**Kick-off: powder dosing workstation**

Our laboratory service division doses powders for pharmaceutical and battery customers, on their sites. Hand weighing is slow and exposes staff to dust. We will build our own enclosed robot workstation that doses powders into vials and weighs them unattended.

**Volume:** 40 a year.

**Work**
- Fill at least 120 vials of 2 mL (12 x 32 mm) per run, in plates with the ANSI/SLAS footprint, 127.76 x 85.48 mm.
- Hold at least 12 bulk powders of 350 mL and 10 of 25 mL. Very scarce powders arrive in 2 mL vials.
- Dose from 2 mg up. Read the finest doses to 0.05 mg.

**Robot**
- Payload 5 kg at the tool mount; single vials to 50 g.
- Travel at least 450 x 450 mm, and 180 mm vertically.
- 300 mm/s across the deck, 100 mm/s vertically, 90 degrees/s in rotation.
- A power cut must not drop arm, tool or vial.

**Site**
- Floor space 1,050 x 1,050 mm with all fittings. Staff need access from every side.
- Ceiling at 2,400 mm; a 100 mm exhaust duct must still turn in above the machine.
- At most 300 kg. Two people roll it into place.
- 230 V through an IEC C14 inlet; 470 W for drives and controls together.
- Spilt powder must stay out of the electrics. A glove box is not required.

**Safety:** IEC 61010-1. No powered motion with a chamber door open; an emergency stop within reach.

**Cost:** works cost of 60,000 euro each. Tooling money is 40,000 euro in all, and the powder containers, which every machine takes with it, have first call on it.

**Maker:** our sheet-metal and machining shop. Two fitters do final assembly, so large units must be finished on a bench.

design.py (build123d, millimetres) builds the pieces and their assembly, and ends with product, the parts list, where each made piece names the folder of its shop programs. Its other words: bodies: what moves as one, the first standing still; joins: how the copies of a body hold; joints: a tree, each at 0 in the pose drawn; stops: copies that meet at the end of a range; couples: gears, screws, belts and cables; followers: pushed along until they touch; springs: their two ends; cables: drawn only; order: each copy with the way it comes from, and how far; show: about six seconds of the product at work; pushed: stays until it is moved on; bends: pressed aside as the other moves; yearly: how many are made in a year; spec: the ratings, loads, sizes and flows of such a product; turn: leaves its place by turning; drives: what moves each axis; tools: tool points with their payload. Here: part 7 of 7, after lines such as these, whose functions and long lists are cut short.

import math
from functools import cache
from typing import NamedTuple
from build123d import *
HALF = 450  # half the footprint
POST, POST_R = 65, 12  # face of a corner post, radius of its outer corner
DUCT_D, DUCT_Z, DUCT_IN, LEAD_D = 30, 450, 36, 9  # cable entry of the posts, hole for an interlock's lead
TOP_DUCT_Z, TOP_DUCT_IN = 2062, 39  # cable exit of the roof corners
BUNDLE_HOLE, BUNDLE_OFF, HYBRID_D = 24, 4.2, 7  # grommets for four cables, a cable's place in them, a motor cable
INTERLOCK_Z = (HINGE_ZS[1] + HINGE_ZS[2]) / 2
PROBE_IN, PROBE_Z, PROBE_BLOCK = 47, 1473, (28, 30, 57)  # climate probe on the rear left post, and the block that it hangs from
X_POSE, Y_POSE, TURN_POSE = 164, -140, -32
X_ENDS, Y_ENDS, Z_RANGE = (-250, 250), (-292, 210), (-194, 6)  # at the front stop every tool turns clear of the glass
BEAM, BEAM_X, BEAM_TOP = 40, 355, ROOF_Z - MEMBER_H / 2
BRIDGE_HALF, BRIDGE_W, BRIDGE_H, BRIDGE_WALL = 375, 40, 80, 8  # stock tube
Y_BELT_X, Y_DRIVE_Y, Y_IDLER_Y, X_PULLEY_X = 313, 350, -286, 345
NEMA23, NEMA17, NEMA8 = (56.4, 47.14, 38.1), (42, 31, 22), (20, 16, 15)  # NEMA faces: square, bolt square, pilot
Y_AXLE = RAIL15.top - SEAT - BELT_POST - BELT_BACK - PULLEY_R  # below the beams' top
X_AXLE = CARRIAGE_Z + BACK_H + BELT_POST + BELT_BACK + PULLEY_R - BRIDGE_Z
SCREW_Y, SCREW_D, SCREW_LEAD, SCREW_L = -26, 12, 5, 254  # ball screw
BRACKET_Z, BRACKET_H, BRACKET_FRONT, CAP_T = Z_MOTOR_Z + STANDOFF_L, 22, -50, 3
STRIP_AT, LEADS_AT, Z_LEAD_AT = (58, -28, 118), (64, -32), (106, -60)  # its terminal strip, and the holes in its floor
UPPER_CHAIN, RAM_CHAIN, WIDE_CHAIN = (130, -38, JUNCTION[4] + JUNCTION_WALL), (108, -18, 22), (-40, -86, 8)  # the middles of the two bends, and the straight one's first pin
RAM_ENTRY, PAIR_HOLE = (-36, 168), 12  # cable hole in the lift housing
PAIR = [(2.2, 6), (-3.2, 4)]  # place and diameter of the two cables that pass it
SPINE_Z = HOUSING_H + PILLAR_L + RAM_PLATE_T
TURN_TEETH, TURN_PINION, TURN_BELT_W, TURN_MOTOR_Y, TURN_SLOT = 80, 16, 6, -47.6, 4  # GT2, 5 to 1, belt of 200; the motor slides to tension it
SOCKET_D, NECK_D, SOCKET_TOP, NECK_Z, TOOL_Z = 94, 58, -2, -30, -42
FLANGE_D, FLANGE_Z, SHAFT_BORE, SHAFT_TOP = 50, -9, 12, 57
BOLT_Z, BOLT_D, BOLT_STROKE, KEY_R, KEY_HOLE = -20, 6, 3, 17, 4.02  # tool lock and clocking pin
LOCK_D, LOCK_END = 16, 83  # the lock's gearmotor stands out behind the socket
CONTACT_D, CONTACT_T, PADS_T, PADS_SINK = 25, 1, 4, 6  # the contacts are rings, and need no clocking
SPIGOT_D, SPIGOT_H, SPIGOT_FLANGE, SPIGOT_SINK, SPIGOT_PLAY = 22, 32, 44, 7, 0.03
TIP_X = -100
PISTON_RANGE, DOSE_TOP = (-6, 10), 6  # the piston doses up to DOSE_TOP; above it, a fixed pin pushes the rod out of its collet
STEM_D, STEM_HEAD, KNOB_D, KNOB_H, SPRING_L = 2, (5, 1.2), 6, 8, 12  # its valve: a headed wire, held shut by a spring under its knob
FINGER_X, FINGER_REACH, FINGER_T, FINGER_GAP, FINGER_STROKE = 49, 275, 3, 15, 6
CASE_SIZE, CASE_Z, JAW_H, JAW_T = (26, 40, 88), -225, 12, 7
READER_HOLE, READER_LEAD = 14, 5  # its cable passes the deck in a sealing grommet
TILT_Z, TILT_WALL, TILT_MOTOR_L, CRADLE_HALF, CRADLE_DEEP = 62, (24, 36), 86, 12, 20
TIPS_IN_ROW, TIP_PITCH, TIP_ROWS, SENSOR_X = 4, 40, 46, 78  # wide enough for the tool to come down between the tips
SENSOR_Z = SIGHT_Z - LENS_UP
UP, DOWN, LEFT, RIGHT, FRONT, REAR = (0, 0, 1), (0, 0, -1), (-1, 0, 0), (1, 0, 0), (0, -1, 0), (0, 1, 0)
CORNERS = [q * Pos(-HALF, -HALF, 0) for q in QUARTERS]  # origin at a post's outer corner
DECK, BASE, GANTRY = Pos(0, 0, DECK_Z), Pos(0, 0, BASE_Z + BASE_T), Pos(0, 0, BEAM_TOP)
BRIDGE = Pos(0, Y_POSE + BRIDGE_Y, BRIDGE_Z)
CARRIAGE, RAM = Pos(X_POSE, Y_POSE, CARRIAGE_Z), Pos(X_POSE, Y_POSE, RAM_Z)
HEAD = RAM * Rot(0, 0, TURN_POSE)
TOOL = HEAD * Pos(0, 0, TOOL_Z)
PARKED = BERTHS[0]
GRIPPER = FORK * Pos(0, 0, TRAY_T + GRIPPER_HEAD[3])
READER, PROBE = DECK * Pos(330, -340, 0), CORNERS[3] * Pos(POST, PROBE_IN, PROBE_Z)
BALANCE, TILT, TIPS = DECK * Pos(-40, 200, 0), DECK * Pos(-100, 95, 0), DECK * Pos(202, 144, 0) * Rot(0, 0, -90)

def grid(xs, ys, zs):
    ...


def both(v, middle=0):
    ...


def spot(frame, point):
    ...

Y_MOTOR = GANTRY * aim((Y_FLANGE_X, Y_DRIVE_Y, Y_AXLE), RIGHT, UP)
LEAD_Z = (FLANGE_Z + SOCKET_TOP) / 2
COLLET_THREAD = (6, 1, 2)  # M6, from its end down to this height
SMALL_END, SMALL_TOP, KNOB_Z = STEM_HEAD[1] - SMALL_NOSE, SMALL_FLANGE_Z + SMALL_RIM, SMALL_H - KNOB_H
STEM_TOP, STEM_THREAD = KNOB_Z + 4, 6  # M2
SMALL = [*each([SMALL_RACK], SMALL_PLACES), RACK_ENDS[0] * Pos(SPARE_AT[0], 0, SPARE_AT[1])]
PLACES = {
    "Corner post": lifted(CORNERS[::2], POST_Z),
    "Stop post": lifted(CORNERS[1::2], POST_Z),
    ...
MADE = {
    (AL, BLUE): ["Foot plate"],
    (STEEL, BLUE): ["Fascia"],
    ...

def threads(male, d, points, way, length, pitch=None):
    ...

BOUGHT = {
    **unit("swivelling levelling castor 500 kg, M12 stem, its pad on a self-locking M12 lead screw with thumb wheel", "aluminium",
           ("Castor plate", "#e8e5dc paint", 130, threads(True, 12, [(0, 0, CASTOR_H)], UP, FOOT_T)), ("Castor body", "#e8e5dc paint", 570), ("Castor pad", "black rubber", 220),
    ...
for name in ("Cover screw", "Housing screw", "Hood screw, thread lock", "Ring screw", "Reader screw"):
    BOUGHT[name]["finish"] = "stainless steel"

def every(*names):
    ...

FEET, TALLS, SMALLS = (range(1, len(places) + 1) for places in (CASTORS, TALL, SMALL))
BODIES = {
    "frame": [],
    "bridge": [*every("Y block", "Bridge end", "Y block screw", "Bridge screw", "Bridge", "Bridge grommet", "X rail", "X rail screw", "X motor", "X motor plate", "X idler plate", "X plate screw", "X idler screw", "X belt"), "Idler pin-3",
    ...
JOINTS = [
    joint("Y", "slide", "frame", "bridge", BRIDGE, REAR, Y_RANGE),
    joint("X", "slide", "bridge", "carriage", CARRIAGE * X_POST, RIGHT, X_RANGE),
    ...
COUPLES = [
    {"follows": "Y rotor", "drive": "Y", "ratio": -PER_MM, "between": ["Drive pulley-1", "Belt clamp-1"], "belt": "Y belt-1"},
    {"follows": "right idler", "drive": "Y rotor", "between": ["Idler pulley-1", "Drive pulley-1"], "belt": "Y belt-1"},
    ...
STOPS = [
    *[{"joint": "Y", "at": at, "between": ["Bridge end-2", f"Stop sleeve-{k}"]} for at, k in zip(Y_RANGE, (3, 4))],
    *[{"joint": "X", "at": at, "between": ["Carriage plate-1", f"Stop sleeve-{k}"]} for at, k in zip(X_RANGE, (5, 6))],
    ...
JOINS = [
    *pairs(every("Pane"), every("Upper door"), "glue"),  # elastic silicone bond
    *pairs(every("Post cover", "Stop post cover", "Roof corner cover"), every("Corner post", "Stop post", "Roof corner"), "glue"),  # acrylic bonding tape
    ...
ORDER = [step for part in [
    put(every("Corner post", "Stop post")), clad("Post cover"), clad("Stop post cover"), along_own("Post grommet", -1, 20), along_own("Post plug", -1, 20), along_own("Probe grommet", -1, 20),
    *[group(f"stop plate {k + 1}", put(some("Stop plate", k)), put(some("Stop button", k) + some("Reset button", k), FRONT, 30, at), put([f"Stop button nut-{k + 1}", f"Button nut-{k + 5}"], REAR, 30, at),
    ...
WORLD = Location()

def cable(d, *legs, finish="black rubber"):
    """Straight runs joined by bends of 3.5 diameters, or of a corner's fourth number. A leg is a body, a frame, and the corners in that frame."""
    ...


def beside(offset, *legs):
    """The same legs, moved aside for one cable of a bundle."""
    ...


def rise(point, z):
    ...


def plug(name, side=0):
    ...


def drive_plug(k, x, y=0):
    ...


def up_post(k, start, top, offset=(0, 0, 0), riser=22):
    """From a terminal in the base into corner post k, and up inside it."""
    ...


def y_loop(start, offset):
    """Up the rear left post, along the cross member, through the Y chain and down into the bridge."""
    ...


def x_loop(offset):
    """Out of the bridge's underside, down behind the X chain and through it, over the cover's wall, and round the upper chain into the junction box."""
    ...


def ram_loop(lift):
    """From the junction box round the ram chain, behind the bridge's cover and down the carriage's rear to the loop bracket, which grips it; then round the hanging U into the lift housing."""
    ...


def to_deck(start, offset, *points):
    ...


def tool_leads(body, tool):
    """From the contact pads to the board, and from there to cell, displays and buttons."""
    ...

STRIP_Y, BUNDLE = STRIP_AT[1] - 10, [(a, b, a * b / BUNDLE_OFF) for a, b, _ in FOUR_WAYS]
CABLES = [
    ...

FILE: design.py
    cable(7, *up_post(2, drive_plug(0, -35), TOP_DUCT_Z - 150, (0, 8, 0)),
          *beside(BUNDLE[3], ("frame", CORNERS[2], *grid((24, 160), [TOP_DUCT_IN], [TOP_DUCT_Z]))),
          ("frame", Y_MOTOR, (TOP_DUCT_Z - BEAM_TOP - Y_AXLE, -15, -66), (NEMA23[0] / 2 - 1, -15, -66))),
    cable(7, *y_loop(drive_plug(1, -35), BUNDLE[0]), ("bridge", BRIDGE, (BRIDGE_HALF + 27, BUNDLE_OFF, BRIDGE_H / 2 + BUNDLE_OFF), (BRIDGE_HALF + 27, 46, 76), (BRIDGE_HALF + 27, 46, X_AXLE + 10), (X_PULLEY_X + 27, 46, X_AXLE + 10))),
    cable(7, *y_loop(drive_plug(2, -35), BUNDLE[1]), *x_loop(BUNDLE[1])),
    cable(7, *y_loop(drive_plug(3, -35), BUNDLE[2]), *x_loop(BUNDLE[2])),
    cable(7, *y_loop(plug("tool"), BUNDLE[3]), *x_loop(BUNDLE[3])),
    cable(7, ("carriage", CARRIAGE, (Z_LEAD_AT[0], STRIP_Y, STRIP_AT[2] + 14), (*Z_LEAD_AT, STRIP_AT[2] + 14, 22), (*Z_LEAD_AT, 94), (Z_LEAD_AT[0] + 4, WIDE_CHAIN[1], 78), *grid((Z_LEAD_AT[0] + 4, 0), [WIDE_CHAIN[1]], [36]), (0, SCREW_Y - NEMA17[0] / 2 + 1, 36))),
    cable(4, *up_post(3, plug("reader", 3), INTERLOCK_Z - 200, (0, 0, 10), 44),
          ("frame", CORNERS[3], (44, DUCT_IN, INTERLOCK_Z), (POST + 16, DUCT_IN, INTERLOCK_Z), *grid([POST + 16], [PROBE_IN + 27], (INTERLOCK_Z - 8, PROBE_Z - 5))), finish="grey rubber"),
    cable(6, *ram_loop(PAIR[0][0]), ("ram", RAM, *grid((RAM_ENTRY[0], 8), [TURN_MOTOR_Y], [RAM_ENTRY[1] + PAIR[0][0]]), (8, TURN_MOTOR_Y, SPINE_Z + CAP_T + 64))),
    cable(4, *ram_loop(PAIR[1][0]), ("ram", RAM, *grid((RAM_ENTRY[0], 0), [-4], [RAM_ENTRY[1] + PAIR[1][0]]), (0, 0, SPINE_Z + 20), (0, 0, SPINE_Z)), ("head", HEAD, (0, 0, FLANGE_Z + 2))),
    *[cable(1, *beside(offset, ("head", HEAD, (0, 2, LEAD_Z), *grid([0], [SOCKET_D / 2 + 12], (LEAD_Z, BOLT_Z + LOCK_D / 2)))), finish=f"{colour} rubber")
      for offset, colour in zip([(x, z, z) for x, _, z in grid(both(0.55), [0], both(0.55))], ("red", "black", "grey", "white"))],
    *tool_leads("tool", TOOL),
    *tool_leads("frame", PARKED),
    cable(3, ("frame", GRIPPER, (0, 0, SPIGOT_H - PADS_SINK), *grid((0, FINGER_X), [0], [-15]), (FINGER_X, 0, CASE_Z + CASE_SIZE[2]))),
    cable(5, *to_deck(plug("deck", -8), (0, 5), *[spot(DECK.inverse() * BALANCE, (x, 0, 40)) for x in (130, 82)])),
    cable(5, *to_deck(drive_plug(4, -35), (0, -5), spot(DECK.inverse() * TILT, (TILT_WALL[1] + TILT_MOTOR_L, -5, TILT_Z)))),
    cable(3, *to_deck(plug("deck"), (-6, 0), *[spot(DECK.inverse() * TILT, p) for p in ((130, -45, 14), (30, -45, 35), (30, -18, 35))])),
    cable(3, *to_deck(plug("deck", 8), (6, 0), *[spot(DECK.inverse() * TIPS, p) for p in ((39, -80, 14), (SENSOR_X + 8, -66, SENSOR_Z + 8), (SENSOR_X + 8, -13, SENSOR_Z + 8))])),
    cable(READER_LEAD, ("frame", WORLD, *rise(plug("reader"), 520)), ("frame", READER, (0, 0, -200), (0, 0, 44))),
]


def tip_over(name, turn):
    """Joint values that bring the tip over a piece, with the tool at this angle."""
    x, y, _ = spot(PLACES[name][0] * Rot(0, 0, turn), (-TIP_X, 0, 0))
    return {"X": round(x - X_POSE, 1), "Y": round(y - Y_POSE, 1), "turn": turn - TURN_POSE}


HINGE_POSTS = [("Corner post-1", "Roof corner-1"), ("Stop post-1", "Roof corner-2"), *[("Stop post-2", "Roof corner-4")] * 2]  # a door's lip wipes over them as it opens
PIECES = {name: {"folder": name.lower().replace(" ", "_"), "material": material, "finish": finish} for (material, finish), names in MADE.items() for name in names} | BOUGHT
PIECES["Rod collet"] |= {"flexible": True, "threads": threads(True, COLLET_THREAD[0], [(0, 0, COLLET_THREAD[2])], UP, 6)}
PIECES["Valve stem"] |= {"threads": threads(True, STEM_D, [(0, 0, STEM_TOP)], DOWN, STEM_THREAD)}
PIECES["Valve knob"] |= {"threads": threads(False, STEM_D, [(0, 0, KNOB_Z)], UP, 5)}

product = {
    "name": "Automated sample preparation workstation, gantry robot",
    "yearly": 40,
    "pieces": PIECES,
    "bodies": BODIES,
    "joins": JOINS,
    "joints": JOINTS,
    "stops": STOPS,
    "couples": COUPLES,
    "bends": [[lip, post] for lip, posts in zip(every("Door lip"), HINGE_POSTS) for post in posts],
    "followers": [{"joint": "rod", "between": ["Glass piston-1", "Piston screw-1"], "pushed": True}],
    "springs": [{"copy": f"Valve spring-{k}", "from": ["frame", spot(at, (0, 0, KNOB_Z - SPRING_L))], "to": [f"container valve {k}", spot(at, (0, 0, KNOB_Z))]} for k, at in zip(SMALLS, SMALL)],
    "drives": [
        {"joint": "Y", "by": ["Y motor-1", "Y motor shaft-1"], "rated": 50, "peak": 100, "speed": 300},
        {"joint": "X", "by": ["X motor-1", "X motor shaft-1"], "rated": 50, "peak": 100, "speed": 300},
        {"joint": "Z", "by": ["Z motor-1", "Z motor shaft-1"], "rated": 150, "peak": 400, "speed": 100, "brake": True},
        {"joint": "turn", "by": ["Turn motor-1", "Turn motor shaft-1"], "rated": 1.2, "peak": 2, "speed": 90},
        {"joint": "tool lock", "by": ["Lock actuator-1", "Lock bolt-1"], "rated": 100, "peak": 100, "speed": 2},
        {"joint": "piston", "by": ["Piston motor-1", "Piston screw-1"], "rated": 10, "peak": 20, "speed": 10},
        {"joint": "tip clamp", "by": ["Clamp solenoid-1", "Clamp plunger-1"], "rated": 2, "peak": 4, "speed": 6},
        {"joint": "dosing", "by": ["Dosing motor-1", "Dosing motor shaft-1"], "rated": 0.008, "peak": 0.014, "speed": 2160},
        {"joint": "dosing valve", "by": ["Valve solenoid-1", "Valve plunger-1"], "rated": 1, "peak": 2, "speed": 100},
        {"joint": "grip", "by": ["Gripper case-1", "Gripper jaw-1"], "rated": 10, "peak": 20, "speed": 30},
        {"joint": "rack tilt", "by": ["Tilt motor-1", "Tilt motor shaft-1"], "rated": 0.5, "peak": 0.8, "speed": 30},
    ],
    "tools": [{"on": "Tool socket-1", "at": list(TOOL.position), "payload_kg": 5},
              {"on": "Gripper case-1", "at": spot(GRIPPER, (FINGER_X, 0, -FINGER_REACH)), "payload_kg": 0.05}],  # the gripper carries one vial or one tip
    "cables": CABLES,
    "order": ORDER,
    "show": [
        {"move": {"X": 26, "Z": Z_RANGE[1], "rack tilt": 15}, "seconds": 0.5},
        {"move": {"turn": -58, "rack tilt": 45}, "seconds": 1},
        {"move": {"Y": 264, "rack tilt": 22}, "seconds": 1},
        {"move": {**tip_over("Source vial", 0), "rack tilt": 0, "piston": DOSE_TOP}, "seconds": 1},
        {"move": {"Z": -142}, "seconds": 1.5},
        {"move": {"Z": -55}, "seconds": 0.9},
        {"move": tip_over("Target vial", -15), "seconds": 0.7},
        {"move": {"Z": -92}, "seconds": 0.4},
        {"move": {"piston": PISTON_RANGE[0]}, "seconds": 1.2},
        {"move": {"Z": -55, "piston": 0}, "seconds": 0.6},
    ],
    "spec": {"size": [2 * HALF, 2 * HALF, None], "grams": 275000, "volts": 230, "watts": 470},
}
